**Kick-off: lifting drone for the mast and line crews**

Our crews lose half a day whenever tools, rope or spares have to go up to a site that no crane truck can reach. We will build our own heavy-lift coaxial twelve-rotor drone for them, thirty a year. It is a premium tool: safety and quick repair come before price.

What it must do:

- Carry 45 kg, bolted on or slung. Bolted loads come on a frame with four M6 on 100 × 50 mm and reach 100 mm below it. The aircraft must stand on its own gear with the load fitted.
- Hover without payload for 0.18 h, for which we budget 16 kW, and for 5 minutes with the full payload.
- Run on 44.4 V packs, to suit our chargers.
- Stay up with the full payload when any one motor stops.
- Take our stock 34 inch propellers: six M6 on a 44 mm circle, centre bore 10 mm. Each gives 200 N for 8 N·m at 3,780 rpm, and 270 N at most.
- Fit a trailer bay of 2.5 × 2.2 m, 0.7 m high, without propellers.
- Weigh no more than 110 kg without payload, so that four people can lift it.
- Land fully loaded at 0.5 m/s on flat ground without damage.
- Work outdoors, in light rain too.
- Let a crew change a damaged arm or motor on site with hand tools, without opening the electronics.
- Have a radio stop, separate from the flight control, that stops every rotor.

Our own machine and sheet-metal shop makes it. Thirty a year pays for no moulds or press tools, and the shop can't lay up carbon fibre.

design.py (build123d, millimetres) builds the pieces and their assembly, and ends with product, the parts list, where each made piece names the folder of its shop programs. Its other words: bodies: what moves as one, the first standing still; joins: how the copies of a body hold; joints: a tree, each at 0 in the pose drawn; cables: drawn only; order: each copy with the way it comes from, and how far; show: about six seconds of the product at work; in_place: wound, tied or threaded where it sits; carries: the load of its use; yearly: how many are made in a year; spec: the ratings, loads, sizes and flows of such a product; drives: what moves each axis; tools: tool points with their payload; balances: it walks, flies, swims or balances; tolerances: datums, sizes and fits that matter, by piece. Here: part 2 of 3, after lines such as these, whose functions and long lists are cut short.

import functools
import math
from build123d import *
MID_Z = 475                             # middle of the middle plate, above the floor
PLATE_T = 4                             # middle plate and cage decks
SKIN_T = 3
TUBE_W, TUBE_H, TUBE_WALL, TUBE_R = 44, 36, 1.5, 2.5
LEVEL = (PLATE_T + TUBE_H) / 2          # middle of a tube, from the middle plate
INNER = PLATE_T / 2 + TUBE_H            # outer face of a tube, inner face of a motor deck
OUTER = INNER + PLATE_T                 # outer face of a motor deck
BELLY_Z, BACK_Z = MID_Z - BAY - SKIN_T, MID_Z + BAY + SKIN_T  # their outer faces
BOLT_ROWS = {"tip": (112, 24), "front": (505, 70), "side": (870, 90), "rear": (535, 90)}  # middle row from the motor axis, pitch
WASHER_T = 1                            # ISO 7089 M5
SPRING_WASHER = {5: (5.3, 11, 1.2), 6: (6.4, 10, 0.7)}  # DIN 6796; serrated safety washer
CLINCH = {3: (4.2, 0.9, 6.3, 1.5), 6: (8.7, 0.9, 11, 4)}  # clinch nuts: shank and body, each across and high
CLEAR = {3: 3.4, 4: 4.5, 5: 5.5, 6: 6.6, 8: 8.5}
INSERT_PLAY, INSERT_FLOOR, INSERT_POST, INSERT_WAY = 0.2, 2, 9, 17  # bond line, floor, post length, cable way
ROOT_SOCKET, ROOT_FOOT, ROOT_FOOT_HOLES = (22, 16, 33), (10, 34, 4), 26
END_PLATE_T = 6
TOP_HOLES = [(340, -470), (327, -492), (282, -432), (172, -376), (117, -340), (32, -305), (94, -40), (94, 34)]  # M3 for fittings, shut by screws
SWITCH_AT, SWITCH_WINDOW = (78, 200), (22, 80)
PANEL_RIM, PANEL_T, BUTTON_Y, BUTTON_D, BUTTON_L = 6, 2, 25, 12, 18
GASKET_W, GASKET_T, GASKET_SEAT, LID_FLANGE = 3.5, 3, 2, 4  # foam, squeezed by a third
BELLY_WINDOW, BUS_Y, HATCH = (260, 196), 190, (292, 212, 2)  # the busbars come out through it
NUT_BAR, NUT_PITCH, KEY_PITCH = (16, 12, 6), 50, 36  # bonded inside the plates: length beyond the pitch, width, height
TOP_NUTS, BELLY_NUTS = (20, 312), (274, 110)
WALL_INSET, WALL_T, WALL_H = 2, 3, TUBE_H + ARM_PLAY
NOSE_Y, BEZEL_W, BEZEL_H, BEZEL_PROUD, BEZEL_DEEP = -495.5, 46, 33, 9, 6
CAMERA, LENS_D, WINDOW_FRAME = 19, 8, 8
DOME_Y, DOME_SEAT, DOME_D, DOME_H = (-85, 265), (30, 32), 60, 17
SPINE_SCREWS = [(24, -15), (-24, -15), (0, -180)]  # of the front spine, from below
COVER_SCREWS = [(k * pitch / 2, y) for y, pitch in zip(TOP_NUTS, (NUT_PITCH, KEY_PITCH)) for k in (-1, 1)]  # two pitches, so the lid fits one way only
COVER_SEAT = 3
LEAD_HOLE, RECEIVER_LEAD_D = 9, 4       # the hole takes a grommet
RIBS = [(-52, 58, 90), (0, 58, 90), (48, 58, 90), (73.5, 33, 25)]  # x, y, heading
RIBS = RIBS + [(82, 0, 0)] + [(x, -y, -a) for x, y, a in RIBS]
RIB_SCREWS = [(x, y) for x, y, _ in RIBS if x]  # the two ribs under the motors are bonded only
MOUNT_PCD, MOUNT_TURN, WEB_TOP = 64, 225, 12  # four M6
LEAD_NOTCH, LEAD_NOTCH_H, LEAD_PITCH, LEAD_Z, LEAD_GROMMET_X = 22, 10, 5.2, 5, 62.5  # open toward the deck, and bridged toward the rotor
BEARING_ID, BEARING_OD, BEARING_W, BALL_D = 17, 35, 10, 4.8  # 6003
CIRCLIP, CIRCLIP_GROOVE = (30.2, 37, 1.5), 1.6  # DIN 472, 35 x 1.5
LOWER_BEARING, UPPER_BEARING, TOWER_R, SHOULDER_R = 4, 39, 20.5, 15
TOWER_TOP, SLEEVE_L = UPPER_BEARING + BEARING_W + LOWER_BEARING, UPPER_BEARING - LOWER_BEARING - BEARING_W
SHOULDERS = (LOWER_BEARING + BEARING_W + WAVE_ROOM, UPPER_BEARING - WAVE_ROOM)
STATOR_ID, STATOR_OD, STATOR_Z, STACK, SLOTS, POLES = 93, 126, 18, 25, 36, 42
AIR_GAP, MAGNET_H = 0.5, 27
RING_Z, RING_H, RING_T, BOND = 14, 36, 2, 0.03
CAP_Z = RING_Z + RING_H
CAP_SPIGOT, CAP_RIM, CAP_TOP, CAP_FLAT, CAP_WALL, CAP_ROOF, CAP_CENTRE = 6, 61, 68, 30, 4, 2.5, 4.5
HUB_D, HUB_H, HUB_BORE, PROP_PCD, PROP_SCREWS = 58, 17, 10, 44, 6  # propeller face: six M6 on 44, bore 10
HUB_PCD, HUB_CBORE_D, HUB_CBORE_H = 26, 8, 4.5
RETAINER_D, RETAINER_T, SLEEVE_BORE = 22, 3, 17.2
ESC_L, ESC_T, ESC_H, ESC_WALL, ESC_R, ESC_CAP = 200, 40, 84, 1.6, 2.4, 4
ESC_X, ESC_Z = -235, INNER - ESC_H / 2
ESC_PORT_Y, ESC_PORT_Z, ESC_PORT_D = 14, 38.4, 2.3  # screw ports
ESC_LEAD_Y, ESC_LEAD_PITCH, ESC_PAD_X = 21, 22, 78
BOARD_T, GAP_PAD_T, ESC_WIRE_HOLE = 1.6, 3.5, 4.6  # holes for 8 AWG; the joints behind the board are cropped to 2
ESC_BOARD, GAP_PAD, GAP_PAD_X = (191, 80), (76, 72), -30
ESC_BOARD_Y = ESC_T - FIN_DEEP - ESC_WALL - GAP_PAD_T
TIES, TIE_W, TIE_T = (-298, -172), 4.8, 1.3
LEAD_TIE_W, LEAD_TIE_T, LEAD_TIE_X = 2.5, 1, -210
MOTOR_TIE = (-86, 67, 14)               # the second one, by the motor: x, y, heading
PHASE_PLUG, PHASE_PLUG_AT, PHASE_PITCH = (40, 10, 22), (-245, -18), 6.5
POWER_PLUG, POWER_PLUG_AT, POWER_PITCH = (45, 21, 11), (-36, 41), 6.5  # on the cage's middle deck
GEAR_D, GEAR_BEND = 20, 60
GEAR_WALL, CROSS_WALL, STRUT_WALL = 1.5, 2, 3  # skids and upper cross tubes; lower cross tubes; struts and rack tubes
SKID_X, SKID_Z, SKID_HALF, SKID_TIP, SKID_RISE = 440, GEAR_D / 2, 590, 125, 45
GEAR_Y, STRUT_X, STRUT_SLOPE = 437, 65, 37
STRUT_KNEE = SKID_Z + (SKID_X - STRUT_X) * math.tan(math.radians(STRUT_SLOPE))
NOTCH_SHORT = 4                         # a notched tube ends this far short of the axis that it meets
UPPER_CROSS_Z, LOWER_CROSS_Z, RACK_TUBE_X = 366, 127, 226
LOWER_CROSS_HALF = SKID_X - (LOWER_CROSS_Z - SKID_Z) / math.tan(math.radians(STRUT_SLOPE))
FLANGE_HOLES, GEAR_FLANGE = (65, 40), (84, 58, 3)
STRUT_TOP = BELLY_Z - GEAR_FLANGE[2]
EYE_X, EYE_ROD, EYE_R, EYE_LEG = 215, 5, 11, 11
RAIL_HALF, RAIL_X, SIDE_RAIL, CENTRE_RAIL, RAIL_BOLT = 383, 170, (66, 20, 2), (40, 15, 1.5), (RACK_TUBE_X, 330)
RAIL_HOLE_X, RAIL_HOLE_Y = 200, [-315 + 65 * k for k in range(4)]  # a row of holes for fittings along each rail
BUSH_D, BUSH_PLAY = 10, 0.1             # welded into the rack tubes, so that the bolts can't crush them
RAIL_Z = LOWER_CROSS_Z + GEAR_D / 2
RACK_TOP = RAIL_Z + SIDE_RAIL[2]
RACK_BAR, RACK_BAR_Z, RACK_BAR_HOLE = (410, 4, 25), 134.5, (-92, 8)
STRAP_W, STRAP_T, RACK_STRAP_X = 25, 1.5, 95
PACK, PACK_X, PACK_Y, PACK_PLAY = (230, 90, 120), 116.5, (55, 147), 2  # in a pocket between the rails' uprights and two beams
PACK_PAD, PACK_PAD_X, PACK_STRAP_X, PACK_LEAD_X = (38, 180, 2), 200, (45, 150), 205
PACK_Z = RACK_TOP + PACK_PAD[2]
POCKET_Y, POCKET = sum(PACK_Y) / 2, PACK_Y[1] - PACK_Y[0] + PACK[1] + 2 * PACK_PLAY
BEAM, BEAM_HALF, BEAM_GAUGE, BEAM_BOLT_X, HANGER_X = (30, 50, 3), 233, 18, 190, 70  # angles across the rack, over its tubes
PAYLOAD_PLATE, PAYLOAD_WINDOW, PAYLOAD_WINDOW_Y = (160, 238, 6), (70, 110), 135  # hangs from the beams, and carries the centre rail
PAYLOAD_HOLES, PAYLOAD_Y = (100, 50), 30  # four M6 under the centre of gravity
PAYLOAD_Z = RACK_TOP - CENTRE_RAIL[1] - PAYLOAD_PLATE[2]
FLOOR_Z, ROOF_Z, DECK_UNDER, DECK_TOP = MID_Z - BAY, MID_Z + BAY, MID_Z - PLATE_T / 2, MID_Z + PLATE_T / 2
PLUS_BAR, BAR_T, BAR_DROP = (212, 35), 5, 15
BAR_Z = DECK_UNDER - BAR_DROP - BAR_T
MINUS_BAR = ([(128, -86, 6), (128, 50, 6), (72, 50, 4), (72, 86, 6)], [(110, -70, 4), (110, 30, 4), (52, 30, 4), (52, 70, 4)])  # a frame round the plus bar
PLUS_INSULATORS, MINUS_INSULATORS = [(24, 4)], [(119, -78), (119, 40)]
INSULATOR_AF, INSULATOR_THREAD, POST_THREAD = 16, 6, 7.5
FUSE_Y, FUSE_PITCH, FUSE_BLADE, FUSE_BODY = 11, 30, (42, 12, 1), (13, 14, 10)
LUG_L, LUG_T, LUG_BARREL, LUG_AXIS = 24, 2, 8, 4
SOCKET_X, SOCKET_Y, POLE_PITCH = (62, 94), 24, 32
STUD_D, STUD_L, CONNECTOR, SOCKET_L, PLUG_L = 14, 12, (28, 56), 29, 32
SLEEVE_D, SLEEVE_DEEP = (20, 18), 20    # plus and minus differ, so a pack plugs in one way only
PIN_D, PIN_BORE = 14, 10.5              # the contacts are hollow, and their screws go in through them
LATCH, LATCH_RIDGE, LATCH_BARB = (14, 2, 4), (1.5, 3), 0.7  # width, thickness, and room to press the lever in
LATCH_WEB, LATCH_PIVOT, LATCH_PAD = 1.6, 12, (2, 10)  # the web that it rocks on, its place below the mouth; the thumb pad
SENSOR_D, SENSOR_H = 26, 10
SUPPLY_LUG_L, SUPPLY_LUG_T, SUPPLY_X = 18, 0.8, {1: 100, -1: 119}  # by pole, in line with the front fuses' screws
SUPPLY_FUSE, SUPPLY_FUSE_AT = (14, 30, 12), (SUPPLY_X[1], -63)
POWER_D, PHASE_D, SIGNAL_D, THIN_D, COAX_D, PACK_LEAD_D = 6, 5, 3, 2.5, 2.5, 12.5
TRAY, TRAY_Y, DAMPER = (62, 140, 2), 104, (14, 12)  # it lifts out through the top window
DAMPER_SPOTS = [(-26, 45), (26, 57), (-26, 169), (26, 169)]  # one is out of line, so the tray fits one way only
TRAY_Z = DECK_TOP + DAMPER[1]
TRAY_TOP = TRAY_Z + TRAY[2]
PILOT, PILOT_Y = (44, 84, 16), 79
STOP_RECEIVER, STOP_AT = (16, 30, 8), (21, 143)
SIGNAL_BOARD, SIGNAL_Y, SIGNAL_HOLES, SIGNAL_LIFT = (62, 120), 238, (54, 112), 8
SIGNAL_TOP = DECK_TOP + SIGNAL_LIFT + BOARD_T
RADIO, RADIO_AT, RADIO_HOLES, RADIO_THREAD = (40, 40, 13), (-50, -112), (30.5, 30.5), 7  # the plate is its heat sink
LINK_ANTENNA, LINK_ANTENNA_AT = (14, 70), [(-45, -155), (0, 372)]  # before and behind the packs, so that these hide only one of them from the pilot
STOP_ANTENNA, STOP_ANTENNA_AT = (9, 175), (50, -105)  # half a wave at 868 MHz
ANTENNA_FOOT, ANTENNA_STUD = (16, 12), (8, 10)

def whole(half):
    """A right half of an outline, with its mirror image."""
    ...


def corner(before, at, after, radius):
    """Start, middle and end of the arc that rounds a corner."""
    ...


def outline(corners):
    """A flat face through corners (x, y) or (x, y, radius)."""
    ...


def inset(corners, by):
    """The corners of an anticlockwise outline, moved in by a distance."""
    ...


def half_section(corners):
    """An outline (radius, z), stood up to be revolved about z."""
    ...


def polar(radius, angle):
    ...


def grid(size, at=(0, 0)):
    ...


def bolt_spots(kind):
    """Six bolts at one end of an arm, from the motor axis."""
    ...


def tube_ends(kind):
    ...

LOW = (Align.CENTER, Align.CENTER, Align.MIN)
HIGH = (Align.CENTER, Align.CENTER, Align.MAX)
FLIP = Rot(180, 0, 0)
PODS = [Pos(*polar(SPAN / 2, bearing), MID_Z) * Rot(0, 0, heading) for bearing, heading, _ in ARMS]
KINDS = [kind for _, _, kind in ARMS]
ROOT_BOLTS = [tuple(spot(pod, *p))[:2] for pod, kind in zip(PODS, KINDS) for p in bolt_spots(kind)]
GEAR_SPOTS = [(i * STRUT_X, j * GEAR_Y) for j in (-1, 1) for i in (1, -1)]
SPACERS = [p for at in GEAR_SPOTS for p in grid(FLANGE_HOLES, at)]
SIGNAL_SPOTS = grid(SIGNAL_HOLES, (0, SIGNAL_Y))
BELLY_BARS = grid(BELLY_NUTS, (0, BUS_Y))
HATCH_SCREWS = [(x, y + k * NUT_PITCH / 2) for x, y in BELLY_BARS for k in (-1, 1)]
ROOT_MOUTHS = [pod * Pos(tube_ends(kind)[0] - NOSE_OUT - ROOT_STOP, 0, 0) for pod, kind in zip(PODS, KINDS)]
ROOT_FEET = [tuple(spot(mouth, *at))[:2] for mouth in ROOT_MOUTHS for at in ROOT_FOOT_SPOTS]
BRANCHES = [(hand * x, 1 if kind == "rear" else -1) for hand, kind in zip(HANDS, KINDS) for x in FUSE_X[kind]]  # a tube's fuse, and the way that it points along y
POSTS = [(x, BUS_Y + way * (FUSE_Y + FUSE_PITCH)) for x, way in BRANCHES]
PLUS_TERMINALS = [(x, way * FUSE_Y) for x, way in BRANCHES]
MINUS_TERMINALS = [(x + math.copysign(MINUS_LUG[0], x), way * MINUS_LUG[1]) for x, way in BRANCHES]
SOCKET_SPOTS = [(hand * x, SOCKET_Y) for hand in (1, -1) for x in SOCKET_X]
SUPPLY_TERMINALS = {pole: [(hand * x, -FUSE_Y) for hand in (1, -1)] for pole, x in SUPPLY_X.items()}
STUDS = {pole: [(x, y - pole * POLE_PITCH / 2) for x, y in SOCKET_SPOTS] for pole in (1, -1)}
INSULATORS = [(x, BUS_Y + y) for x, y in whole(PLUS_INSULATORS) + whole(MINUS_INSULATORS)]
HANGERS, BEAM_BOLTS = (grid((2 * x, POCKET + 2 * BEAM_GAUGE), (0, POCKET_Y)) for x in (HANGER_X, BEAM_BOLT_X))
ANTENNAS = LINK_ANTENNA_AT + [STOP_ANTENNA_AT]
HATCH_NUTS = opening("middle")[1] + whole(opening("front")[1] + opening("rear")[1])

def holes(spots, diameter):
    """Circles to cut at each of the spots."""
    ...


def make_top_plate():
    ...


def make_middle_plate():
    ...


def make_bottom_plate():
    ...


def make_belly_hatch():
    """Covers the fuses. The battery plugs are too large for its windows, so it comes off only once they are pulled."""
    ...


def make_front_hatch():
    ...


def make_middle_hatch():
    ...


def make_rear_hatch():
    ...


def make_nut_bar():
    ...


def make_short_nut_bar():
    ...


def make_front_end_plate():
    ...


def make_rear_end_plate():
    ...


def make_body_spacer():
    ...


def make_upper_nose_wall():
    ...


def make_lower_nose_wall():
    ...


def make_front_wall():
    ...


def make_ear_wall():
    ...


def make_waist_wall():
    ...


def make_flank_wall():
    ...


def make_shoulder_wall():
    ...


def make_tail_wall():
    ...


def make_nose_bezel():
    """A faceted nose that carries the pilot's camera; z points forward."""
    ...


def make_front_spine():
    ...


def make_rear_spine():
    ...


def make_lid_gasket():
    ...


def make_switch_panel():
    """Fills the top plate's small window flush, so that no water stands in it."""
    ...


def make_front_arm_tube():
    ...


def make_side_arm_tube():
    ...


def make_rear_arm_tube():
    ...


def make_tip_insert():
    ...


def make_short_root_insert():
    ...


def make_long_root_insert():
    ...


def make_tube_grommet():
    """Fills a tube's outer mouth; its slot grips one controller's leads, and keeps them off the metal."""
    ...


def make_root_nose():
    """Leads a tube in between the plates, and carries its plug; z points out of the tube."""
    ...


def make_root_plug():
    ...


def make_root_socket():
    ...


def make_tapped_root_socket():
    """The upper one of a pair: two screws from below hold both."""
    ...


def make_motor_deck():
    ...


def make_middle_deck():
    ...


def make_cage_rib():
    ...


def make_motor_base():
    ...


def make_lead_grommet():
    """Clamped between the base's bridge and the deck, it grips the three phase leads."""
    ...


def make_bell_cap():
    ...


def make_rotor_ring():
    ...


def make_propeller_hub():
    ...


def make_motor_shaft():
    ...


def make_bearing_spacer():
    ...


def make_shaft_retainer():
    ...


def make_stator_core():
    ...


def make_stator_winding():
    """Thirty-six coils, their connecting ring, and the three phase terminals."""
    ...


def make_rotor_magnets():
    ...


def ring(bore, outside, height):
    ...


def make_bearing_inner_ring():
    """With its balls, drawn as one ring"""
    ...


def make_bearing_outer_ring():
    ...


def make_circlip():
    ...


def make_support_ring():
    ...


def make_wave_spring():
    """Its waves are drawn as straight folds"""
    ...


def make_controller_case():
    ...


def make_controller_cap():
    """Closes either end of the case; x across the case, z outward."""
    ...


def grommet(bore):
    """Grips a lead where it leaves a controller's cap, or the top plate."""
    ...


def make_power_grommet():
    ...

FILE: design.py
def make_signal_grommet():
    return grommet(SIGNAL_D)


def make_phase_grommet():
    return grommet(PHASE_D)


def make_receiver_grommet():
    return grommet(RECEIVER_LEAD_D)


def make_controller_board():
    with BuildPart() as board:
        Box(*ESC_BOARD, BOARD_T, align=LOW)
        with Locations(*[(end * ESC_PAD_X, k * ESC_LEAD_PITCH) for end in (-1, 1) for k in (-1, 0, 1) if k or end < 0]):
            Hole(ESC_WIRE_HOLE / 2)
    return board.part


def block(size, radius):
    """A box with rounded upright edges, standing on z = 0."""
    with BuildPart() as part:
        with BuildSketch():
            RectangleRounded(*size[:2], radius)
        extrude(amount=size[2])
    return part.part


def make_thermal_filler():
    return block((*GAP_PAD, GAP_PAD_T), 1)


def make_phase_plug():
    return block((PHASE_PLUG[0], PHASE_PLUG[2], PHASE_PLUG[1]), 4)


def make_power_plug():
    return block(POWER_PLUG, 2)


def band(corners, thickness, width):
    """A closed strap round an outline."""
    with BuildPart() as part:
        with BuildSketch():
            add(outline(inset(corners, -thickness)))
            add(outline(corners), mode=Mode.SUBTRACT)
        extrude(amount=width / 2, both=True)
    return part.part


def make_cable_tie():
    w, h = TUBE_W / 2 + ESC_T, ESC_H / 2
    with BuildPart() as tie:
        add(band(whole([(w, -h, ESC_R), (w, h, ESC_R)]), TIE_T, TIE_W))
        with Locations((w - 6, h + TIE_T / 2 + 2.6)):
            Box(8, 5, 8)
    return tie.part


def make_lead_tie():
    """Round a motor's three sleeved leads."""
    with BuildPart() as tie:
        add(band(whole([(PHASE_D / 2, -PHASE_PITCH - PHASE_D / 2, 2.4), (PHASE_D / 2, PHASE_PITCH + PHASE_D / 2, 2.4)]), LEAD_TIE_T, LEAD_TIE_W))
        with Locations((0, PHASE_PITCH + PHASE_D / 2 + 2.2)):
            Box(4, 3.5, 4.5)
    return tie.part


# ================================================================ landing gear and rack
def bent(corners, radius, outside, wall=None):
    """Tube or rod bent round the corners of a line."""
    with BuildPart() as part:
        with BuildLine():
            path = FilletPolyline(*corners, radius=radius)
        with BuildSketch(Plane(corners[0], z_dir=Vector(corners[1]) - Vector(corners[0]))):
            Circle(outside / 2)
            if wall:
                Circle(outside / 2 - wall, mode=Mode.SUBTRACT)
        sweep(path=path)
    return part.part


def make_skid():
    dy, dz = polar(SKID_TIP, SKID_RISE)
    return bent([(0, -SKID_HALF - dy, dz), (0, -SKID_HALF, 0), (0, SKID_HALF, 0), (0, SKID_HALF + dy, dz)], GEAR_BEND, GEAR_D, GEAR_WALL)


def make_strut():
    dx, dz = polar(NOTCH_SHORT, STRUT_SLOPE)
    with BuildPart() as strut:
        add(bent([(STRUT_X, 0, STRUT_TOP), (STRUT_X, 0, STRUT_KNEE), (SKID_X - dx, 0, SKID_Z + dz)], GEAR_BEND, GEAR_D, STRUT_WALL))
        with Locations((SKID_X, 0, SKID_Z)):
            Cylinder(GEAR_D / 2, 2 * GEAR_D, rotation=(90, 0, 0), mode=Mode.SUBTRACT)
    return strut.part


def notched_tube(half, slope, wall):
    """A straight tube along x, notched at both ends for tubes that cross it at that slope, in the plane of x and z."""
    with BuildPart() as tube:
        with BuildSketch(Plane.YZ):
            Circle(GEAR_D / 2)
            Circle(GEAR_D / 2 - wall, mode=Mode.SUBTRACT)
        extrude(amount=half - NOTCH_SHORT, both=True)
        for side in (-1, 1):
            with Locations((side * half, 0, 0)):
                Cylinder(GEAR_D / 2, 5 * GEAR_D, rotation=(0, side * (slope - 90), 0), mode=Mode.SUBTRACT)
    return tube.part


def make_upper_cross_tube():
    return notched_tube(STRUT_X, 90, GEAR_WALL)


def make_lower_cross_tube():
    return notched_tube(LOWER_CROSS_HALF, STRUT_SLOPE, CROSS_WALL)


def make_rack_tube():
    with BuildPart() as tube:
        add(notched_tube(GEAR_Y, 90, STRUT_WALL))
        with Locations(*[Plane.XZ * Pos(k * RAIL_BOLT[1], 0) for k in (-1, 1)]):
            Hole(BUSH_D / 2)
    return tube.part


def make_rack_bush():
    return ring(CLEAR[5], BUSH_D - BUSH_PLAY, GEAR_D)


def make_gear_flange():
    with BuildPart() as flange:
        with BuildSketch():
            RectangleRounded(*GEAR_FLANGE[:2], 9)
            add(holes(grid(FLANGE_HOLES), CLEAR[5] + 0.5), mode=Mode.SUBTRACT)
            Circle(3, mode=Mode.SUBTRACT)  # vents the strut while it is welded
        extrude(amount=GEAR_FLANGE[2])
    return flange.part


def make_sling_eye():
    with BuildPart() as eye:
        with BuildLine(Plane.XZ) as path:
            Line((-EYE_R, 0), (-EYE_R, -EYE_LEG))
            ThreePointArc((-EYE_R, -EYE_LEG), (0, -EYE_LEG - EYE_R), (EYE_R, -EYE_LEG))
            Line((EYE_R, -EYE_LEG), (EYE_R, 0))
        with BuildSketch():
            with Locations((-EYE_R, 0)):
                Circle(EYE_ROD / 2)
        sweep(path=path.line)
    return eye.part


def make_skid_plug():
    with BuildPart() as plug:
        Cylinder(GEAR_D / 2, 4, align=LOW)
        fillet(plug.edges().sort_by(Axis.Z)[-1], 3)
        Cylinder(GEAR_D / 2 - GEAR_WALL + 0.3, 12, align=HIGH)
    return plug.part


def side_rail(side):
    """An angle with its upright leg outward."""
    width, height, wall = SIDE_RAIL
    edge = RAIL_X + width
    with BuildPart() as rail:
        with BuildSketch(Plane.XZ):
            add(outline([(side * x, z) for x, z in ((RAIL_X, 0), (edge, 0), (edge, height), (edge - wall, height), (edge - wall, wall), (RAIL_X, wall))]))
        extrude(amount=RAIL_HALF, both=True)
        with BuildSketch():
            add(holes([(side * RAIL_BOLT[0], k * RAIL_BOLT[1]) for k in (-1, 1)], CLEAR[6]))
            add(holes([p for p in BEAM_BOLTS if side * p[0] > 0] + [(side * RAIL_HOLE_X, y) for y in RAIL_HOLE_Y], CLEAR[5]))
        extrude(amount=wall, mode=Mode.SUBTRACT)
    return rail.part


def make_right_rail():
    return side_rail(1)


def make_left_rail():
    return side_rail(-1)


def make_centre_rail():
    width, height, wall = CENTRE_RAIL
    with BuildPart() as rail:
        with BuildSketch(Plane.XZ):
            Rectangle(width, height)
            Rectangle(width - 2 * wall, height - 2 * wall, mode=Mode.SUBTRACT)
        extrude(amount=RAIL_HALF, both=True)
        extrude(holes([(0, y) for y in RAIL_HOLE_Y], CLEAR[5]), height, both=True, mode=Mode.SUBTRACT)
    return rail.part


def make_rack_bar():
    with BuildPart() as bar:
        with BuildSketch():
            RectangleRounded(RACK_BAR[0], RACK_BAR[2], 4)
            add(holes([(RACK_BAR_HOLE[0], 0)], RACK_BAR_HOLE[1]), mode=Mode.SUBTRACT)
        extrude(amount=RACK_BAR[1])
    return bar.part


def make_rack_beam():
    """The back of its upright leg, at y = 0, stops the packs."""
    width, height, wall = BEAM
    with BuildPart() as beam:
        with BuildSketch(Plane.YZ):
            add(outline([(0, 0), (width, 0), (width, wall), (wall, wall), (wall, height), (0, height)]))
        extrude(amount=BEAM_HALF, both=True)
        extrude(holes(whole([(HANGER_X, BEAM_GAUGE), (BEAM_BOLT_X, BEAM_GAUGE)]), CLEAR[5]), wall, mode=Mode.SUBTRACT)
    return beam.part


def make_hanger():
    return ring(5.3, 10, CENTRE_RAIL[1])


def make_payload_plate():
    with BuildPart() as plate:
        with BuildSketch():
            with Locations((0, POCKET_Y)):
                RectangleRounded(*PAYLOAD_PLATE[:2], 8)
            with Locations((0, PAYLOAD_WINDOW_Y)):
                RectangleRounded(*PAYLOAD_WINDOW, 12, mode=Mode.SUBTRACT)
            add(holes(HANGERS, CLEAR[5]), mode=Mode.SUBTRACT)
            add(holes(grid(PAYLOAD_HOLES, (0, PAYLOAD_Y)), CLEAR[6]), mode=Mode.SUBTRACT)
        extrude(amount=PAYLOAD_PLATE[2])
    return plate.part


def make_rack_strap():
    """Round the front bar and the cross tube, as (y, z)."""
    r, back, half = GEAR_D / 2, -RAIL_HALF, RACK_BAR[2] / 2
    return band([(-GEAR_Y - r, LOWER_CROSS_Z - r, r - 0.1), (-GEAR_Y + r, LOWER_CROSS_Z - r, 5), (back, RACK_BAR_Z - half - 0.1, 0), (back, RACK_BAR_Z + half, 0),
                 (back - RACK_BAR[1], RACK_BAR_Z + half, 0), (-GEAR_Y - r, LOWER_CROSS_Z + r - 0.8, r - 2)], STRAP_T, STRAP_W)


def make_battery_strap():
    """Over two packs, down their sides, and at each end round a beam and back onto itself; as (y, z) from the middle of the pocket."""
    width, height, wall = BEAM
    eye = [(POCKET / 2 + y, RACK_TOP + z, 0) for y, z in ((0, 0), (width, 0), (width, wall), (wall, height), (0, height))]
    with BuildPart() as strap:
        add(band(whole([(POCKET / 2 - PACK_PLAY, RACK_TOP, 0), (POCKET / 2 - PACK_PLAY, PACK_Z + PACK[2], 4)]), STRAP_T, STRAP_W))
        split(bisect_by=Plane.ZX.offset(RACK_TOP))
        add([Rot(0, turn, 0) * band(eye, STRAP_T, STRAP_W) for turn in (0, 180)])
    return strap.part


def make_battery_pad():
    return block(PACK_PAD, 3)


def make_battery_pack():
    with BuildPart() as pack:
        Box(*PACK, align=LOW)
        fillet(pack.edges().filter_by(Axis.X), 4)
    return pack.part


# ================================================================ power and avionics
def make_plus_busbar():
    with BuildPart() as bar:
        with BuildSketch():
            Rectangle(*PLUS_BAR)
            add(holes(PLUS_TERMINALS + SUPPLY_TERMINALS[1], 5), mode=Mode.SUBTRACT)  # M5
            add(holes(STUDS[1], CLINCH[6][0]), mode=Mode.SUBTRACT)
            add(holes(whole(PLUS_INSULATORS), CLEAR[4]), mode=Mode.SUBTRACT)
        extrude(amount=BAR_T)
    return bar.part


def make_minus_busbar():
    """It returns each current on both sides of the plus bar, so that their fields cancel."""
    with BuildPart() as bar:
        with BuildSketch():
            add(outline(whole(MINUS_BAR[0])))
            add(outline(whole(MINUS_BAR[1])), mode=Mode.SUBTRACT)
            add(holes(MINUS_TERMINALS + SUPPLY_TERMINALS[-1], 5), mode=Mode.SUBTRACT)  # M5
            add(holes(STUDS[-1], CLINCH[6][0]), mode=Mode.SUBTRACT)
            add(holes(whole(MINUS_INSULATORS), CLEAR[4]), mode=Mode.SUBTRACT)
        extrude(amount=BAR_T)
    return bar.part


def insulator(height, d, deep):
    """Tapped from both ends."""
    with BuildPart() as part:
        with BuildSketch():
            RegularPolygon(INSULATOR_AF / 2, 6, major_radius=False)
        extrude(amount=height)
        with Locations((0, 0, 0), (0, 0, height)):
            Cylinder(d / 2, 2 * deep, mode=Mode.SUBTRACT)
    return part.part


def make_busbar_insulator():
    return insulator(BAR_DROP, 4, INSULATOR_THREAD)


def make_fuse_post():
    return insulator(BAR_DROP + BAR_T, 5, POST_THREAD)


def make_branch_fuse():
    with BuildPart() as fuse:
        with BuildSketch():
            RectangleRounded(*FUSE_BLADE[:2], 2)
            with GridLocations(FUSE_PITCH, 0, 2, 1):
                Circle(CLEAR[5] / 2, mode=Mode.SUBTRACT)
        extrude(amount=FUSE_BLADE[2])
        Box(*FUSE_BODY)
    return fuse.part


def make_ring_lug():
    with BuildPart() as lug:
        with BuildSketch():
            SlotCenterPoint((4, 0), (0, 0), 11)
            Circle(2.65, mode=Mode.SUBTRACT)
        extrude(amount=LUG_T)
        with BuildSketch(Plane.YZ.offset(LUG_L / 2)):
            with Locations((0, LUG_AXIS)):
                Circle(LUG_BARREL / 2)
        extrude(amount=LUG_L / 2)
    return lug.part


def make_supply_lug():
    with BuildPart() as lug:
        with BuildSketch():
            Circle(5)
            Rectangle(SUPPLY_LUG_L, 4, align=(Align.MIN, Align.CENTER))
            Circle(2.65, mode=Mode.SUBTRACT)
        extrude(amount=SUPPLY_LUG_T)
        with Locations((SUPPLY_LUG_L - 4, 0, 2)):
            Box(8, 4, 4)
    return lug.part


POLES_AT = [(0, -pole * POLE_PITCH / 2) for pole in (1, -1)]


def make_battery_socket():
    """Its mouth is at z = 0. The pins lie deep in their bores; a screw through each draws its stud against a busbar."""
    with BuildPart() as socket:
        add(block((*CONNECTOR, SOCKET_L), 4))
        Box(LATCH[0], CONNECTOR[1] + 2 * LATCH_RIDGE[0], LATCH_RIDGE[1], align=LOW)
        for at, d in zip(POLES_AT, SLEEVE_D):
            extrude(holes([at], d), SLEEVE_DEEP, mode=Mode.SUBTRACT)
        extrude(Plane.XY.offset(SLEEVE_DEEP) * holes(POLES_AT, PIN_D), 6 - SLEEVE_DEEP)
        extrude(Plane.XY.offset(SOCKET_L) * holes(POLES_AT, STUD_D), STUD_L)
        extrude(holes(POLES_AT, PIN_BORE), SOCKET_L, mode=Mode.SUBTRACT)
        extrude(holes(POLES_AT, CLEAR[6]), SOCKET_L + STUD_L, mode=Mode.SUBTRACT)
    return socket.part


def make_battery_plug():
    """Sleeves cover its live contacts. A latch at each end rocks on a web and hooks over the socket's ridge: finger and thumb squeeze the two pads, and pull."""
    body, (width, thick, room), (pad, pad_length) = CONNECTOR[1] / 2, LATCH, LATCH_PAD
    tip, inside, hook, web = body + LATCH_RIDGE[0] - LATCH_BARB, body + room, LATCH_RIDGE[1] + 0.05, [k * LATCH_WEB / 2 - LATCH_PIVOT for k in (-1, 1)]
    latch = [(body, web[0]), (inside, web[0]), (inside, -PLUG_L), (inside + thick + pad, -PLUG_L), (inside + thick, pad_length - PLUG_L),
             (inside + thick, hook + 3), (tip + 1.3, hook + 3), (tip, hook + 0.5), (tip, hook), (inside, hook), (inside, web[1]), (body, web[1])]
    with BuildPart() as plug:
        with Locations((0, 0, -PLUG_L)):
            add(block((*CONNECTOR, PLUG_L), 4))
        for at, d in zip(POLES_AT, SLEEVE_D):
            extrude(holes([at], d - 0.4), SLEEVE_DEEP - 1)
        extrude(holes(POLES_AT, PIN_D), SLEEVE_DEEP, mode=Mode.SUBTRACT)
        for side in (1, -1):
            extrude(Plane.YZ * outline([(side * y, z) for y, z in latch]), width / 2, both=True)
    return plug.part


def make_supply_fuse():
    return block(SUPPLY_FUSE, 3)


def make_current_sensor():
    return ring(STUD_D + 1, SENSOR_D, SENSOR_H)


def make_avionics_tray():
    with BuildPart() as tray:
        with BuildSketch():
            with Locations((0, TRAY_Y)):
                RectangleRounded(*TRAY[:2], 4)
            add(holes(DAMPER_SPOTS, CLEAR[3]), mode=Mode.SUBTRACT)
        extrude(amount=TRAY[2])
    return tray.part


def make_tray_damper():
    """A thin hollow ball with a stud below and a tapped insert above. Four carry 0.11 kg at 20 Hz, under half of the slowest hover's 43 Hz."""
    r, h = DAMPER[0] / 2, DAMPER[1]
    with BuildPart() as damper:
        revolve(half_section([(0, 0), (r - 3, 0), (r + 0.6, h / 2, 4), (r - 3, h), (0, h)]), Axis.Z)
        revolve(half_section([(0, 1.5), (r - 3, 1.5), (r - 0.4, h / 2, 3), (r - 3, h - 1.5), (2.3, h - 1.5), (2.3, h / 2), (0, h / 2)]), Axis.Z, mode=Mode.SUBTRACT)
        Cylinder(1.5, 6, align=HIGH)
        with Locations((0, 0, h)):
            Hole(1.5, 5)
    return damper.part


def make_board_pillar():
    with BuildPart() as pillar:
        with BuildSketch():
            RegularPolygon(2.75, 6, major_radius=False)
        extrude(amount=SIGNAL_LIFT)
        Cylinder(1.5, 6, align=HIGH)
        with Locations((0, 0, SIGNAL_LIFT)):
            Hole(1.5, 6)
    return pillar.part


def make_signal_board():
    with BuildPart() as board:
        with BuildSketch():
            Rectangle(*SIGNAL_BOARD)
            add(holes(grid(SIGNAL_HOLES), 3.2), mode=Mode.SUBTRACT)
        extrude(amount=BOARD_T)
    return board.part


def make_flight_controller():
    return block(PILOT, 5)


def make_radio_link():
    with BuildPart() as radio:
        add(block(RADIO, 3))
        extrude(holes(grid(RADIO_HOLES), 3), RADIO_THREAD, mode=Mode.SUBTRACT)  # M3
    return radio.part


def antenna(d, length):
    """Hangs from z = 0; its lead leaves through the stud."""
    (foot, foot_length), (stud, stud_length) = ANTENNA_FOOT, ANTENNA_STUD
    with BuildPart() as part:
        Cylinder(d / 2, length, align=HIGH)
        fillet(part.edges().sort_by(Axis.Z)[0], d / 3)
        Cylinder(foot / 2, foot_length, align=HIGH)
        Cylinder(stud / 2, stud_length, align=LOW)
    return part.part


def make_link_antenna():
    return antenna(*LINK_ANTENNA)


def make_stop_antenna():
    return antenna(*STOP_ANTENNA)


def make_stop_receiver():
    return block(STOP_RECEIVER, 2)


def make_satellite_receiver():
    with BuildPart() as dome:
        revolve(half_section([(0, 0), (DOME_D / 2 - 4, 0), (DOME_D / 2, 4, 2), (DOME_D / 2 - 3, DOME_H - 6, 5), (10, DOME_H, 25), (0, DOME_H)]), Axis.Z)
    return dome.part


def make_pilot_camera():
    with BuildPart() as camera:
        Box(CAMERA, CAMERA, CAMERA, align=HIGH)
        Cylinder(LENS_D / 2, BEZEL_PROUD - 1, align=LOW)
    return camera.part


def make_arming_switch():
    """A seal lies under its rim"""
    with BuildPart() as switch:
        revolve(half_section([(0, -BUTTON_L), (BUTTON_D / 2, -BUTTON_L), (BUTTON_D / 2, 0), (8.7, 0), (8.7, 1), (6, 2), (4.5, 2), (4, 3), (0, 3)]), Axis.Z)
    return switch.part


def thin_nut(d):
    """ISO 4035, with a pitch of 0.75."""
    flats, height = {8: (13, 4), 12: (18, 6)}[d]
    with BuildPart() as nut:
        with BuildSketch():
            RegularPolygon(flats / 2, 6, major_radius=False)
            Circle(d / 2, mode=Mode.SUBTRACT)
        extrude(amount=height)
    return nut.part


def make_switch_nut():
    return thin_nut(BUTTON_D)


def make_antenna_nut():
    return thin_nut(ANTENNA_STUD[0])


# ================================================================ fasteners
def screw(d, length, head_d, head_h, key, button=False):
    with BuildPart() as part:
        if button:
            revolve(half_section([(0, 0), (head_d / 2, 0), (head_d / 2, 0.4 * head_h, 0.3 * head_h), (0.22 * head_d, head_h), (0, head_h)]), Axis.Z)
        else:
            Cylinder(head_d / 2, head_h, align=LOW)
        Cylinder(d / 2, length, align=HIGH)
        with BuildSketch(Plane.XY.offset(head_h)):
            RegularPolygon(key / 2, 6, major_radius=False)
        extrude(amount=-0.55 * head_h, mode=Mode.SUBTRACT)
    return part.part


def cap_screw(d, length):
    """ISO 4762."""
    return screw(d, length, *{4: (7, 4, 3), 5: (8.5, 5, 4), 6: (10, 6, 5)}[d])


def button_screw(d, length):
    """ISO 7380."""
    return screw(d, length, *{3: (5.7, 1.65, 2), 4: (7.6, 2.2, 2.5), 5: (9.5, 2.75, 3), 8: (14, 4.4, 5)}[d], button=True)


def tapping_screw(length):
    return screw(2.9, length, 5.5, 2.4, 2, button=True)


def make_lock_nut():
    """ISO 7040 M5."""
    flats, body, height = 8, 4.7, 6.2
    with BuildPart() as nut:
        with BuildSketch():
            RegularPolygon(flats / 2, 6, major_radius=False)
        extrude(amount=body)
        Cylinder(flats / 2 - 0.4, height, align=LOW)
        Hole(2.5)
    return nut.part


def clinch_nut(d):
    shank, shank_length, body, height = CLINCH[d]
    with BuildPart() as nut:
        Cylinder(body / 2, height, align=LOW)
        Cylinder(shank / 2, shank_length, align=HIGH)
        Hole(d / 2)
    return nut.part


def make_washer():
    return ring(5.3, 10, WASHER_T)


def make_spring_washer():
    """Conical, drawn pressed flat."""
    return ring(*SPRING_WASHER[6])


def make_terminal_washer():
    """Conical, drawn pressed flat."""
    return ring(*SPRING_WASHER[5])


def make_thumb_nut():
    """DIN 466 M5."""
    with BuildPart() as nut:
        Cylinder(5, 6.5, align=LOW)
        with Locations((0, 0, 6.5)):
            Cylinder(10, 5, align=LOW)
        Hole(2.5)
    return nut.part


# ================================================================ places
# Drives are numbered arm by arm, the upper one first. The controller on an arm's -y side feeds the upper motor.
SIDES = [pod * turn for pod in PODS for turn in (Location(), FLIP)]
MOTORS = [side * Pos(0, 0, OUTER) * Rot(0, 0, MOUNT_TURN) for side in SIDES]
# In both motors of a pair the lowest bearing locates, and the wave spring lifts the highest: thrust adds to the preload, and never undoes it.
TOWERS = [motor * (Pos(0, 0, TOWER_TOP) * FLIP if m % 2 else Location()) for m, motor in enumerate(MOTORS)]
CONTROLLERS = [pod * Pos(ESC_X, 0, ESC_Z) * turn * Pos(0, TUBE_W / 2, 0) for pod in PODS for turn in (FLIP, Location())]
CASE_ENDS = [Location(Plane((k * (ESC_L / 2 - ESC_CAP), 0, 0), x_dir=(0, 1, 0), z_dir=(k, 0, 0))) for k in (1, -1)]
LEAD_HOLES = {k: Pos(ESC_LEAD_Y, k * ESC_LEAD_PITCH, ESC_CAP) for k in (-1, 0, 1)}
ON_BOARD = Pos(0, ESC_BOARD_Y, 0) * Rot(90, 0, 0)
PHASE_PLUGS = [pod * Pos(PHASE_PLUG_AT[0], k * (TUBE_W / 2 + ESC_T), PHASE_PLUG_AT[1]) * Rot(-90 * k, 0, 0) for pod in PODS for k in (-1, 1)]
MOTOR_TIES = [side * Pos(MOTOR_TIE[0], -MOTOR_TIE[1], OUTER + LEAD_Z) * Rot(0, 0, MOTOR_TIE[2] + 180) * Rot(0, 90, 0) for side in SIDES]
POWER_PLUGS = [pod * turn * Pos(*POWER_PLUG_AT, PLATE_T / 2) for pod in PODS for turn in (FLIP, Location())]
TUBES = [(pod * Pos(0, 0, k * LEVEL), kind) for pod, kind in zip(PODS, KINDS) for k in (1, -1)]
ROOTS = [side * Pos(0, 0, LEVEL) * Location(Plane((tube_ends(KINDS[t // 2])[0], 0, 0), x_dir=(0, -1, 0), z_dir=(-1, 0, 0))) for t, side in enumerate(SIDES)]
ROOT_SOCKETS = [mouth * turn * Pos(0, 0, PLATE_T / 2) for mouth in ROOT_MOUTHS for turn in (Location(), FLIP)]
WALL_PLACES = [Pos(0, 0, MID_Z + k * (PLATE_T + WALL_H) / 2) * Rot(0, turn, 0) for k in (-1, 1) for turn in (0, 180)]
NOSE = WALL_PLACES[2] * Pos(0, NOSE_Y, 0) * Rot(90, 0, 0)
STRUTS = [Pos(0, y, 0) * Rot(0, 0, 0 if x > 0 else 180) for x, y in GEAR_SPOTS]
SKID_ENDS = [Pos(i * SKID_X, j * SKID_HALF, SKID_Z) * Rot(j * (SKID_RISE - 90), 0, 0) * Pos(0, 0, SKID_TIP) for i in (1, -1) for j in (-1, 1)]
RAIL_BOLTS = [(i * RAIL_BOLT[0], j * RAIL_BOLT[1]) for i in (1, -1) for j in (-1, 1)]
BEAMS = [Pos(0, POCKET_Y, RACK_TOP) * Rot(0, 0, turn) * Pos(0, POCKET / 2, 0) for turn in (180, 0)]
PACKS = [(hand * PACK_X, y) for hand in (1, -1) for y in PACK_Y]
BUS = Pos(0, BUS_Y, BAR_Z)

FUSES = [BUS * Pos(x, way * (FUSE_Y + FUSE_PITCH / 2), 0) * Rot(0, 0, 90 * way) * FLIP for x, way in BRANCHES]
LUGS = {1: [fuse * Pos(FUSE_PITCH / 2, 0, FUSE_BLADE[2]) for fuse in FUSES], -1: [BUS * Pos(x, y) * Rot(0, 0, math.copysign(90, y)) * FLIP for x, y in MINUS_TERMINALS]}
SUPPLY_LUGS = {(math.copysign(1, x), pole): BUS * Pos(x, y) * Rot(0, 0, -90) * FLIP for pole, spots in SUPPLY_TERMINALS.items() for x, y in spots}
TERMINALS = [*[fuse * Pos(-FUSE_PITCH / 2, 0, FUSE_BLADE[2]) for fuse in FUSES], *[lug * Pos(0, 0, LUG_T) for lug in LUGS[1] + LUGS[-1]], *[lug * Pos(0, 0, SUPPLY_LUG_T) for lug in SUPPLY_LUGS.values()]]
MOUTHS = [BUS * Pos(x, y, -STUD_L - SOCKET_L) for x, y in SOCKET_SPOTS]
STUD_SEATS = [BUS * Pos(x, y, -STUD_L) * FLIP for x, y in STUDS[1] + STUDS[-1]]
HATCH_PLACES = [Pos(0, 0, BELLY_Z - HATCH[2]), Pos(0, 0, BELLY_Z) * Rot(0, 180, 0)]
THUMB_BOLTS = [6 * k + n for k, kind in enumerate(KINDS) if kind == "side" for n in (0, 1)]
PANEL = Pos(*SWITCH_AT, ROOF_Z)


def in_tube(place, kind):
    return place * Pos(-BOLT_ROWS[kind][0], 0, TUBE_WALL - TUBE_H / 2 + INSERT_PLAY)


def ring_of(radius, first=0):
    return [Pos(*polar(radius, first + 90 * k)) for k in range(4)]


if __name__ == "__main__":
    front_wall, ear_wall, waist_wall, flank_wall, shoulder_wall, tail_wall = make_front_wall(), make_ear_wall(), make_waist_wall(), make_flank_wall(), make_shoulder_wall(), make_tail_wall()
    spacer, front_tube, side_tube, rear_tube = make_body_spacer(), make_front_arm_tube(), make_side_arm_tube(), make_rear_arm_tube()
    tip_insert, short_insert, long_insert, tube_grommet = make_tip_insert(), make_short_root_insert(), make_long_root_insert(), make_tube_grommet()
    motor_deck, middle_deck, rib = make_motor_deck(), make_middle_deck(), make_cage_rib()
    base, cap, rotor_ring, hub, shaft = make_motor_base(), make_bell_cap(), make_rotor_ring(), make_propeller_hub(), make_motor_shaft()
    core, winding, magnets, sleeve, retainer = make_stator_core(), make_stator_winding(), make_rotor_magnets(), make_bearing_spacer(), make_shaft_retainer()
    inner_ring, outer_ring = make_bearing_inner_ring(), make_bearing_outer_ring()
    case, case_cap, board, filler, phase_plug, tie = make_controller_case(), make_controller_cap(), make_controller_board(), make_thermal_filler(), make_phase_plug(), make_cable_tie()
    power_grommet, signal_grommet, phase_grommet, pad = make_power_grommet(), make_signal_grommet(), make_phase_grommet(), make_battery_pad()
    skid, strut, flange, eye, skid_plug = make_skid(), make_strut(), make_gear_flange(), make_sling_eye(), make_skid_plug()
    upper_cross, lower_cross, rack_tube, rack_bar = make_upper_cross_tube(), make_lower_cross_tube(), make_rack_tube(), make_rack_bar()
    root_nose, root_plug, lower_socket, upper_socket = make_root_nose(), make_root_plug(), make_root_socket(), make_tapped_root_socket()
    front_hatch, rear_hatch, hatch_nut, socket_nut, link_antenna, antenna_nut = make_front_hatch(), make_rear_hatch(), clinch_nut(3), clinch_nut(6), make_link_antenna(), make_antenna_nut()
    circlip, support_ring, wave_spring, lead_grommet, lead_tie = make_circlip(), make_support_ring(), make_wave_spring(), make_lead_grommet(), make_lead_tie()
    pack, pack_strap, beam, hanger, battery_socket, battery_plug = make_battery_pack(), make_battery_strap(), make_rack_beam(), make_hanger(), make_battery_socket(), make_battery_plug()
    bar_insulator, post, fuse, lug, supply_lug, supply_fuse = make_busbar_insulator(), make_fuse_post(), make_branch_fuse(), make_ring_lug(), make_supply_lug(), make_supply_fuse()
    long_nut_bar, bush, power_plug, washer, spring_washer, terminal_washer = make_nut_bar(), make_rack_bush(), make_power_plug(), make_washer(), make_spring_washer(), make_terminal_washer()
    sensor, damper, pillar, dome = make_current_sensor(), make_tray_damper(), make_board_pillar(), make_satellite_receiver()
    arm_bolt, m5x10, m5x16, m5x20, m5x30, m5x35, m4x25, m6x16, m6x25 = (cap_screw(*size) for size in ((5, 95), (5, 10), (5, 16), (5, 20), (5, 30), (5, 35), (4, 25), (6, 16), (6, 25)))
    m3x4, m3x6, m3x8, m3x10, m3x12, m4x8, m4x10, m4x12, post_screw, m8x16 = (button_screw(*size) for size in ((3, 4), (3, 6), (3, 8), (3, 10), (3, 12), (4, 8), (4, 10), (4, 12), (5, 10), (8, 16)))
    tapper, long_tapper, nut5, thumb_nut = tapping_screw(9.5), tapping_screw(13), make_lock_nut(), make_thumb_nut()
    bearings = [motor * Pos(0, 0, z) for motor in MOTORS for z in (UPPER_BEARING, LOWER_BEARING)]
    assembly = Compound(children=[
        Pos(0, 0, BELLY_Z) * make_bottom_plate(),  # Bottom plate-1
        Pos(0, 0, DECK_UNDER) * make_middle_plate(),  # Middle plate-1
        Pos(0, 0, ROOF_Z) * make_top_plate(),  # Top plate-1
        Pos(0, 0, BACK_Z) * make_front_end_plate(),  # Front end plate-1
        Pos(0, 0, BACK_Z) * make_rear_end_plate(),  # Rear end plate-1
        *[Pos(x, y, MID_Z) * spacer for x, y in SPACERS],  # Body spacer
        *[Pos(x, y, STRUT_TOP) * FLIP * m5x20 for x, y in SPACERS],  # Spacer screw, thread lock
        *[Pos(x, y, BACK_Z + END_PLATE_T) * washer for x, y in SPACERS],  # Washer
        *[Pos(x, y, BACK_Z + END_PLATE_T + WASHER_T) * m5x20 for x, y in SPACERS],  # Spacer screw, thread lock
        *[Pos(x, y, BACK_Z) * m3x4 for x, y in whole(TOP_HOLES)],  # Blanking screw, thread lock
        WALL_PLACES[0] * make_lower_nose_wall(),  # Lower nose wall-1
        WALL_PLACES[2] * make_upper_nose_wall(),  # Upper nose wall-1
        *[place * front_wall for place in WALL_PLACES],  # Front wall
        *[place * ear_wall for place in WALL_PLACES],  # Ear wall
        *[place * waist_wall for place in WALL_PLACES],  # Waist wall
        *[place * flank_wall for place in WALL_PLACES],  # Flank wall
        *[place * shoulder_wall for place in WALL_PLACES],  # Shoulder wall
        *[place * tail_wall for place in WALL_PLACES],  # Tail wall
        NOSE * make_nose_bezel(),  # Nose bezel-1
        NOSE * make_pilot_camera(),  # Pilot camera-1
        Pos(0, DOME_Y[0], BACK_Z) * make_receiver_grommet(),  # Receiver grommet-1
        Pos(0, 0, BACK_Z) * make_front_spine(),  # Front spine-1
        Pos(0, 0, BACK_Z) * make_rear_spine(),  # Rear spine-1
        Pos(0, 0, BACK_Z + GASKET_SEAT - GASKET_T) * make_lid_gasket(),  # Lid gasket-1
        *[Pos(x, y, ROOF_Z) * FLIP * long_tapper for x, y in SPINE_SCREWS],  # Spine screw
        HATCH_PLACES[0] * make_belly_hatch(),  # Belly hatch-1
        HATCH_PLACES[0] * make_middle_hatch(),  # Middle hatch-1
        *[place * front_hatch for place in HATCH_PLACES],  # Front hatch
        *[place * rear_hatch for place in HATCH_PLACES],  # Rear hatch
        *[Pos(x, y, FLOOR_Z) * hatch_nut for x, y in HATCH_NUTS],  # Hatch nut
        *[Pos(x, y, BELLY_Z - HATCH[2]) * FLIP * m3x8 for x, y in HATCH_NUTS],  # Hatch screw, thread lock
        Pos(0, TOP_NUTS[1], ROOF_Z - NUT_BAR[2]) * make_short_nut_bar(),  # Short nut bar-1
        Pos(0, TOP_NUTS[0], ROOF_Z - NUT_BAR[2]) * long_nut_bar,  # Nut bar-1
        *[Pos(x, y, FLOOR_Z) * Rot(0, 0, 90) * long_nut_bar for x, y in BELLY_BARS],  # Nut bar
        *[Pos(x, y, BACK_Z + COVER_SEAT) * m4x12 for x, y in COVER_SCREWS],  # Cover screw, thread lock
        *[Pos(x, y, BELLY_Z - HATCH[2]) * FLIP * m4x12 for x, y in HATCH_SCREWS],  # Cover screw, thread lock
        *[Pos(0, y, BACK_Z + z) * dome for y, z in zip(DOME_Y, DOME_SEAT)],  # Satellite receiver
        PANEL * make_switch_panel(),  # Switch panel-1
        PANEL * Pos(0, BUTTON_Y, SKIN_T) * make_arming_switch(),  # Arming switch-1
        PANEL * Pos(0, BUTTON_Y, -PANEL_T) * FLIP * make_switch_nut(),  # Switch nut-1
        *[place * front_tube for place, kind in TUBES if kind == "front"],  # Front arm tube
        *[place * side_tube for place, kind in TUBES if kind == "side"],  # Side arm tube
        *[place * rear_tube for place, kind in TUBES if kind == "rear"],  # Rear arm tube
        *[in_tube(place, "tip") * tip_insert for place, kind in TUBES],  # Tip insert
        *[in_tube(place, kind) * short_insert for place, kind in TUBES if kind == "front"],  # Short root insert
        *[in_tube(place, kind) * long_insert for place, kind in TUBES if kind != "front"],  # Long root insert
        *[place * Location(Plane((tube_ends(kind)[1], 0, 0), x_dir=(0, 1, 0), z_dir=(-1, 0, 0))) * tube_grommet for place, kind in TUBES],  # Tube grommet
        *[place * root_nose for place in ROOTS],  # Root nose
        *[place * root_plug for place in ROOTS],  # Root plug
        *[place * upper_socket for place in ROOT_SOCKETS[::2]],  # Tapped root socket
        *[place * lower_socket for place in ROOT_SOCKETS[1::2]],  # Root socket
        *[Pos(x, y, DECK_UNDER - ROOT_FOOT[2]) * FLIP * m3x12 for x, y in ROOT_FEET],  # Foot screw, thread lock
        *[pod * Pos(x, y, OUTER) * arm_bolt for pod in PODS for x, y in bolt_spots("tip")],  # Cage bolt
        *[pod * Pos(x, y, -OUTER) * FLIP * nut5 for pod in PODS for x, y in bolt_spots("tip")],  # Cage nut
        *[Pos(x, y, BACK_Z) * arm_bolt for x, y in ROOT_BOLTS],  # Root bolt
        *[Pos(x, y, BELLY_Z) * FLIP * nut5 for k, (x, y) in enumerate(ROOT_BOLTS) if k not in THUMB_BOLTS],  # Root nut
        *[Pos(*ROOT_BOLTS[k], BELLY_Z) * FLIP * thumb_nut for k in THUMB_BOLTS],  # Thumb nut, thread lock
        *[side * Pos(0, 0, INNER) * motor_deck for side in SIDES],  # Motor deck
        *[pod * Pos(0, 0, -PLATE_T / 2) * middle_deck for pod in PODS],  # Middle deck
        *[pod * Pos(x, y) * Rot(0, 0, heading) * rib for pod in PODS for x, y, heading in RIBS],  # Cage rib
        *[side * Pos(x, y, OUTER) * m3x10 for side in SIDES for x, y in RIB_SCREWS],  # Rib screw, thread lock
        *[motor * base for motor in MOTORS],  # Motor base
        *[motor * at * Pos(0, 0, -PLATE_T) * FLIP * m6x16 for motor in MOTORS for at in ring_of(MOUNT_PCD / 2)],  # Motor screw, thread lock
        *[motor * Pos(0, 0, STATOR_Z) * core for motor in MOTORS],  # Stator core
        *[motor * Pos(0, 0, STATOR_Z) * winding for motor in MOTORS],  # Stator winding
        *[place * outer_ring for place in bearings],  # Bearing outer ring
        *[place * inner_ring for place in bearings],  # Bearing inner ring
        *[tower * Pos(0, 0, LOWER_BEARING - CIRCLIP[2]) * circlip for tower in TOWERS],  # Circlip
        *[tower * Pos(0, 0, LOWER_BEARING + BEARING_W) * support_ring for tower in TOWERS],  # Support ring
        *[tower * Pos(0, 0, SHOULDERS[1]) * wave_spring for tower in TOWERS],  # Wave spring
        *[motor * Location(Plane((LEAD_GROMMET_X, 0, LEAD_NOTCH_H / 2), x_dir=(0, 1, 0), z_dir=(1, 0, 0))) * lead_grommet for motor in MOTORS],  # Lead grommet
        *[motor * Pos(0, 0, LOWER_BEARING + BEARING_W) * sleeve for motor in MOTORS],  # Bearing spacer
        *[motor * shaft for motor in MOTORS],  # Motor shaft
        *[motor * Pos(0, 0, LOWER_BEARING) * retainer for motor in MOTORS],  # Shaft retainer
        *[motor * Pos(0, 0, LOWER_BEARING - RETAINER_T) * FLIP * m8x16 for motor in MOTORS],  # Retainer screw, thread lock
        *[motor * cap for motor in MOTORS],  # Bell cap
        *[motor * Pos(0, 0, RING_Z) * rotor_ring for motor in MOTORS],  # Rotor ring
        *[motor * Pos(0, 0, CAP_Z - CAP_SPIGOT - MAGNET_H) * magnets for motor in MOTORS],  # Rotor magnets
        *[motor * Pos(0, 0, CAP_TOP) * hub for motor in MOTORS],  # Propeller hub
        *[motor * at * Pos(0, 0, CAP_TOP + HUB_H - HUB_CBORE_H) * m4x25 for motor in MOTORS for at in ring_of(HUB_PCD / 2, 45)],  # Hub screw, thread lock
        *[place * case for place in CONTROLLERS],  # Controller case
        *[place * end * case_cap for place in CONTROLLERS for end in CASE_ENDS],  # Controller cap
        *[place * end * Pos(ESC_PORT_Y, k * ESC_PORT_Z, ESC_CAP) * tapper for place in CONTROLLERS for end in CASE_ENDS for k in (-1, 1)],  # Controller screw
        *[place * CASE_ENDS[0] * LEAD_HOLES[k] * power_grommet for place in CONTROLLERS for k in (-1, 1)],  # Power grommet
        *[place * CASE_ENDS[0] * LEAD_HOLES[0] * signal_grommet for place in CONTROLLERS],  # Signal grommet
        *[place * CASE_ENDS[1] * hole * phase_grommet for place in CONTROLLERS for hole in LEAD_HOLES.values()],  # Phase grommet
        *[place * ON_BOARD * board for place in CONTROLLERS],  # Controller board
        *[place * ON_BOARD * Pos(GAP_PAD_X, 0, -GAP_PAD_T) * filler for place in CONTROLLERS],  # Thermal filler
        *[place * phase_plug for place in PHASE_PLUGS],  # Phase plug
        *[place * Pos(LEAD_TIE_X - PHASE_PLUG_AT[0], 0, PHASE_PLUG[1] / 2) * Rot(0, 90, 0) * lead_tie for place in PHASE_PLUGS],  # Lead tie
        *[place * lead_tie for place in MOTOR_TIES],  # Lead tie
        *[place * power_plug for place in POWER_PLUGS],  # Power plug
        *[pod * Location(Plane.YZ.offset(x)) * Pos(0, ESC_Z) * tie for pod in PODS for x in TIES],  # Cable tie
        *[Pos(k * SKID_X, 0, SKID_Z) * skid for k in (1, -1)],  # Skid
        *[place * skid_plug for place in SKID_ENDS],  # Skid plug
        *[place * strut for place in STRUTS],  # Strut
        *[Pos(x, y, STRUT_TOP) * flange for x, y in GEAR_SPOTS],  # Gear flange
        *[Pos(0, k * GEAR_Y, UPPER_CROSS_Z) * upper_cross for k in (-1, 1)],  # Upper cross tube
        *[Pos(0, k * GEAR_Y, LOWER_CROSS_Z) * lower_cross for k in (-1, 1)],  # Lower cross tube
        *[Location(Plane((k * RACK_TUBE_X, 0, LOWER_CROSS_Z), x_dir=(0, 1, 0), z_dir=(1, 0, 0))) * rack_tube for k in (1, -1)],  # Rack tube
        *[Pos(i * EYE_X, j * GEAR_Y, LOWER_CROSS_Z - GEAR_D / 2) * eye for j in (-1, 1) for i in (1, -1)],  # Sling eye
        Pos(0, 0, RAIL_Z) * make_right_rail(),  # Right rail-1
        Pos(0, 0, RAIL_Z) * make_left_rail(),  # Left rail-1
        Pos(0, 0, RACK_TOP - CENTRE_RAIL[1] / 2) * make_centre_rail(),  # Centre rail-1
        *[Rot(0, 0, turn) * Pos(0, -RAIL_HALF, RACK_BAR_Z) * Rot(90, 0, 0) * rack_bar for turn in (0, 180)],  # Rack bar
        *[Pos(x, y, RAIL_Z - GEAR_D) * bush for x, y in RAIL_BOLTS],  # Rack bush
        *[Pos(x, y, RACK_TOP) * washer for x, y in RAIL_BOLTS],  # Washer
        *[Pos(x, y, RACK_TOP + WASHER_T) * m5x30 for x, y in RAIL_BOLTS],  # Rail bolt
        *[Pos(x, y, RAIL_Z - GEAR_D) * FLIP * nut5 for x, y in RAIL_BOLTS],  # Rail nut
        Location(Plane.YZ.offset(RACK_STRAP_X)) * make_rack_strap(),  # Rack strap-1
        *[place * beam for place in BEAMS],  # Rack beam
        *[Pos(x, y, RACK_TOP + BEAM[2]) * m5x16 for x, y in BEAM_BOLTS],  # Beam bolt
        *[Pos(x, y, RAIL_Z) * FLIP * washer for x, y in BEAM_BOLTS],  # Washer
        *[Pos(x, y, RAIL_Z - WASHER_T) * FLIP * nut5 for x, y in BEAM_BOLTS],  # Rail nut
        *[Pos(x, y, RACK_TOP) * FLIP * hanger for x, y in HANGERS],  # Hanger
        Pos(0, 0, PAYLOAD_Z) * make_payload_plate(),  # Payload plate-1
        *[Pos(x, y, RACK_TOP + BEAM[2]) * m5x35 for x, y in HANGERS],  # Hanger bolt
        *[Pos(x, y, PAYLOAD_Z) * FLIP * washer for x, y in HANGERS],  # Washer
        *[Pos(x, y, PAYLOAD_Z - WASHER_T) * FLIP * nut5 for x, y in HANGERS],  # Rail nut
        *[Pos(k * PACK_PAD_X, POCKET_Y, RACK_TOP) * pad for k in (-1, 0, 1)],  # Battery pad
        *[Pos(x, y, PACK_Z) * pack for x, y in PACKS],  # Battery pack
        *[Pos(hand * x, POCKET_Y) * Location(Plane.YZ) * pack_strap for hand in (1, -1) for x in PACK_STRAP_X],  # Battery strap
        *[Pos(x, y, BAR_Z + BAR_T) * bar_insulator for x, y in INSULATORS],  # Busbar insulator
        *[Pos(x, y, DECK_TOP) * m4x8 for x, y in INSULATORS],  # Insulator screw, thread lock
        BUS * make_plus_busbar(),  # Plus busbar-1
        BUS * make_minus_busbar(),  # Minus busbar-1
        *[Pos(x, y, BAR_Z) * FLIP * m4x10 for x, y in INSULATORS],  # Busbar screw, thread lock
        *[Pos(x, y, BAR_Z) * post for x, y in POSTS],  # Fuse post
        *[Pos(x, y, DECK_TOP) * post_screw for x, y in POSTS],  # Post screw, thread lock
        *[place * fuse for place in FUSES],  # Branch fuse
        *[place * lug for place in LUGS[1] + LUGS[-1]],  # Ring lug
        *[place * terminal_washer for place in TERMINALS],  # Terminal washer
        *[place * Pos(0, 0, SPRING_WASHER[5][2]) * m5x10 for place in TERMINALS],  # Terminal screw
        *[place * supply_lug for place in SUPPLY_LUGS.values()],  # Supply lug
        *[BUS * Pos(x, y, BAR_T) * socket_nut for x, y in STUDS[1] + STUDS[-1]],  # Socket nut
        *[place * spring_washer for place in STUD_SEATS],  # Spring washer
        *[place * Pos(0, 0, SPRING_WASHER[6][2]) * m6x25 for place in STUD_SEATS],  # Socket screw
        *[place * battery_socket for place in MOUTHS],  # Battery socket
        *[place * battery_plug for place in MOUTHS],  # Battery plug
        *[BUS * Pos(x, y, -STUD_L) * sensor for x, y in STUDS[-1]],  # Current sensor
        *[Pos(hand * SUPPLY_FUSE_AT[0], BUS_Y + SUPPLY_FUSE_AT[1], DECK_UNDER) * FLIP * supply_fuse for hand in (1, -1)],  # Supply fuse
        *[Pos(x, y, DECK_TOP) * damper for x, y in DAMPER_SPOTS],  # Tray damper
        Pos(0, 0, TRAY_Z) * make_avionics_tray(),  # Avionics tray-1
        *[Pos(x, y, TRAY_TOP) * m3x6 for x, y in DAMPER_SPOTS],  # Tray screw, thread lock
        *[Pos(x, y, DECK_TOP) * pillar for x, y in SIGNAL_SPOTS],  # Board pillar
        Pos(0, SIGNAL_Y, DECK_TOP + SIGNAL_LIFT) * make_signal_board(),  # Signal board-1
        *[Pos(x, y, SIGNAL_TOP) * m3x6 for x, y in SIGNAL_SPOTS],  # Board screw, thread lock
        Pos(0, PILOT_Y, TRAY_TOP) * make_flight_controller(),  # Flight controller-1
        Pos(*STOP_AT, TRAY_TOP) * make_stop_receiver(),  # Stop receiver-1
        Pos(*RADIO_AT, FLOOR_Z) * make_radio_link(),  # Radio link-1
        *[Pos(x, y, BELLY_Z) * FLIP * m3x8 for x, y in grid(RADIO_HOLES, RADIO_AT)],  # Radio screw, thread lock
        *[Pos(x, y, BELLY_Z) * link_antenna for x, y in LINK_ANTENNA_AT],  # Link antenna
        Pos(*STOP_ANTENNA_AT, BELLY_Z) * make_stop_antenna(),  # Stop antenna-1
        *[Pos(x, y, FLOOR_Z) * antenna_nut for x, y in ANTENNAS],  # Antenna nut, thread lock
    ])


# ================================================================ leads
GREY, SLEEVES = "dark grey rubber", {1: "#b5261e rubber", -1: "black rubber"}
CORES = [(1, POWER_D, SLEEVES[1]), (0, SIGNAL_D, GREY), (-1, POWER_D, SLEEVES[-1])]  # of one controller: plus, throttle, minus


def lead(d, finish, corners):
    """A cable along straight runs, bent round each corner at a little over three diameters."""
    points = [Vector(p) for p in corners]
    ways = [(b - a).normalized() for a, b in zip(points, points[1:])]
    through = [(points[0], ways[0])]
    for k in range(1, len(ways)):
        if ways[k - 1].get_angle(ways[k]) > 1:
            start, _, end = corner(*points[k - 1:k + 2], 3.1 * d)
            through += [(start, ways[k - 1]), (end, ways[k])]
    through.append((points[-1], ways[-1]))
    through = [t for t, after in zip(through, through[1:]) if (t[0] - after[0]).length > 1] + through[-1:]
    return {"d": d, "finish": finish, "through": [["frame", [round(v, 2) for v in p], [round(v, 3) for v in way]] for p, way in through]}
